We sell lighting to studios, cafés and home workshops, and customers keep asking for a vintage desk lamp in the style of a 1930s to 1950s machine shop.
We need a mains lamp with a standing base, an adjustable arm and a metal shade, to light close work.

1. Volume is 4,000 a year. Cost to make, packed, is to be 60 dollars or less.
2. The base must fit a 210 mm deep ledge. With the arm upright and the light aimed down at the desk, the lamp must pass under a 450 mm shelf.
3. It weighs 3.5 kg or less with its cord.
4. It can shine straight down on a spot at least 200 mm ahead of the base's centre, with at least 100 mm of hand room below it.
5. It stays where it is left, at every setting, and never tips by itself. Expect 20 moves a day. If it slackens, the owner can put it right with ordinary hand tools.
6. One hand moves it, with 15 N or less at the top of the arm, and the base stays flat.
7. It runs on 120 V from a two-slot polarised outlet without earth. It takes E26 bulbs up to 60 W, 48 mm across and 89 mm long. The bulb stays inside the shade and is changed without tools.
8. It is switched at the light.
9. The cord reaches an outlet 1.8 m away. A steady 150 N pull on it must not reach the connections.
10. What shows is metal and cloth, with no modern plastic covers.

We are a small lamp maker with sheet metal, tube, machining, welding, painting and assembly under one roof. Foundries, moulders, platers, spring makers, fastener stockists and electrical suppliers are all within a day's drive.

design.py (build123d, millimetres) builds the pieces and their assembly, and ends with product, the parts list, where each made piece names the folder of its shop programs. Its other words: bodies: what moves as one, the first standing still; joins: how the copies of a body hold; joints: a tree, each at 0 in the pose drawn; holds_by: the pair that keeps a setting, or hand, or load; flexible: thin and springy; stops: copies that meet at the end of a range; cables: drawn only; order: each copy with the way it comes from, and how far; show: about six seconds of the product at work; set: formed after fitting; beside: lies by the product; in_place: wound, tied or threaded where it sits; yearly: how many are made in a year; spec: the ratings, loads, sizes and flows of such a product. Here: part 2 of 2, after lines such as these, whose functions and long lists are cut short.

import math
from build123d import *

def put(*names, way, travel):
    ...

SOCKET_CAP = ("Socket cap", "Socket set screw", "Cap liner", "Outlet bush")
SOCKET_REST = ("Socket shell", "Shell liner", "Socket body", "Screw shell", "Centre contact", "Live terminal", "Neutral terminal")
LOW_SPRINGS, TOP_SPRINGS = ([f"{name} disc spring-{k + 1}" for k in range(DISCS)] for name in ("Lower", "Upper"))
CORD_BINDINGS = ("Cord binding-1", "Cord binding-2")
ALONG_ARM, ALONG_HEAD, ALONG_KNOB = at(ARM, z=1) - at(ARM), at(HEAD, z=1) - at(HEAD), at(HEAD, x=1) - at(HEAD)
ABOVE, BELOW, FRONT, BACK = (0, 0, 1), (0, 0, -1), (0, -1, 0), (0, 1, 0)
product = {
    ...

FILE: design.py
    "order": [
        {"put": ["Weight-1"]},
        put("Base cover", way=ABOVE, travel=30),
        put("Collar", way=ABOVE, travel=20),
        {"group": "post", "steps": [{"put": ["Post-1"]}, put("Base nipple", way=BELOW, travel=30)]},
        {"put": ["@post"], "from": ABOVE, "travel": 40},
        put("Lock washer", way=BELOW, travel=20),
        put("Base nut", way=BELOW, travel=20),
        put("Lower friction washer", way=BACK, travel=20),
        put("Elbow", way=BACK, travel=30),
        put("Pivot bolt-1", way=BACK, travel=40),
        *[put(name, way=FRONT, travel=20) for name in ("Keyed washer-1", *LOW_SPRINGS, "Cap nut")],
        *[put(name, way=ALONG_ARM, travel=30) for name in ("Arm", "Ferrule", "Arm knuckle")],  # the ferrule is run back up once the pivots are parallel
        put("Upper friction washer", way=BACK, travel=20),
        put("Head knuckle", way=BACK, travel=30),
        put("Pivot bolt-2", way=BACK, travel=40),
        *[put(name, way=FRONT, travel=20) for name in ("Keyed washer-2", *TOP_SPRINGS, "Nut")],
        put("Socket nipple", way=ALONG_HEAD, travel=20),
        put(*SOCKET_CAP, way=ALONG_HEAD, travel=30),
        {"put": ["Cord knot-1"], "in_place": "tied"},
        put(*SOCKET_REST, "Switch knob", way=ALONG_HEAD, travel=30),  # wired, then latched into the cap
        {"group": "shade", "steps": [{"put": ["Shade-1"]}, put("Shade ring", way=ALONG_HEAD, travel=100)]},
        {"put": ["@shade"], "from": ALONG_HEAD, "travel": 30},
        put("Bulb cap", "Bulb glass", way=ALONG_HEAD, travel=120),
        {"put": CORD_BINDINGS, "in_place": "tied"},  # with the head in line with the arm and the bow still slack
        {"put": ["Tape wrap-1"], "in_place": "wound"},
        put("Felt pad", way=BELOW, travel=20),
        put("Plug", "Live blade", "Neutral blade", way=ABOVE, travel=40),
        {"put": ["Cord strap-1"], "in_place": "wound"},
    ],

    "show": [{"move": {"switch": -90}, "seconds": 0.6}, {"light": True, "seconds": 0.6}, {"move": {"lean": 32, "aim": 15}, "seconds": 1.6},
             {"move": {"lean": -22, "aim": -30}, "seconds": 1.8}, {"move": {"lean": 0, "aim": 0}, "seconds": 1.4}],
    "spec": {"volts": 120, "watts": 60, "size": [None, None, 400]},
}
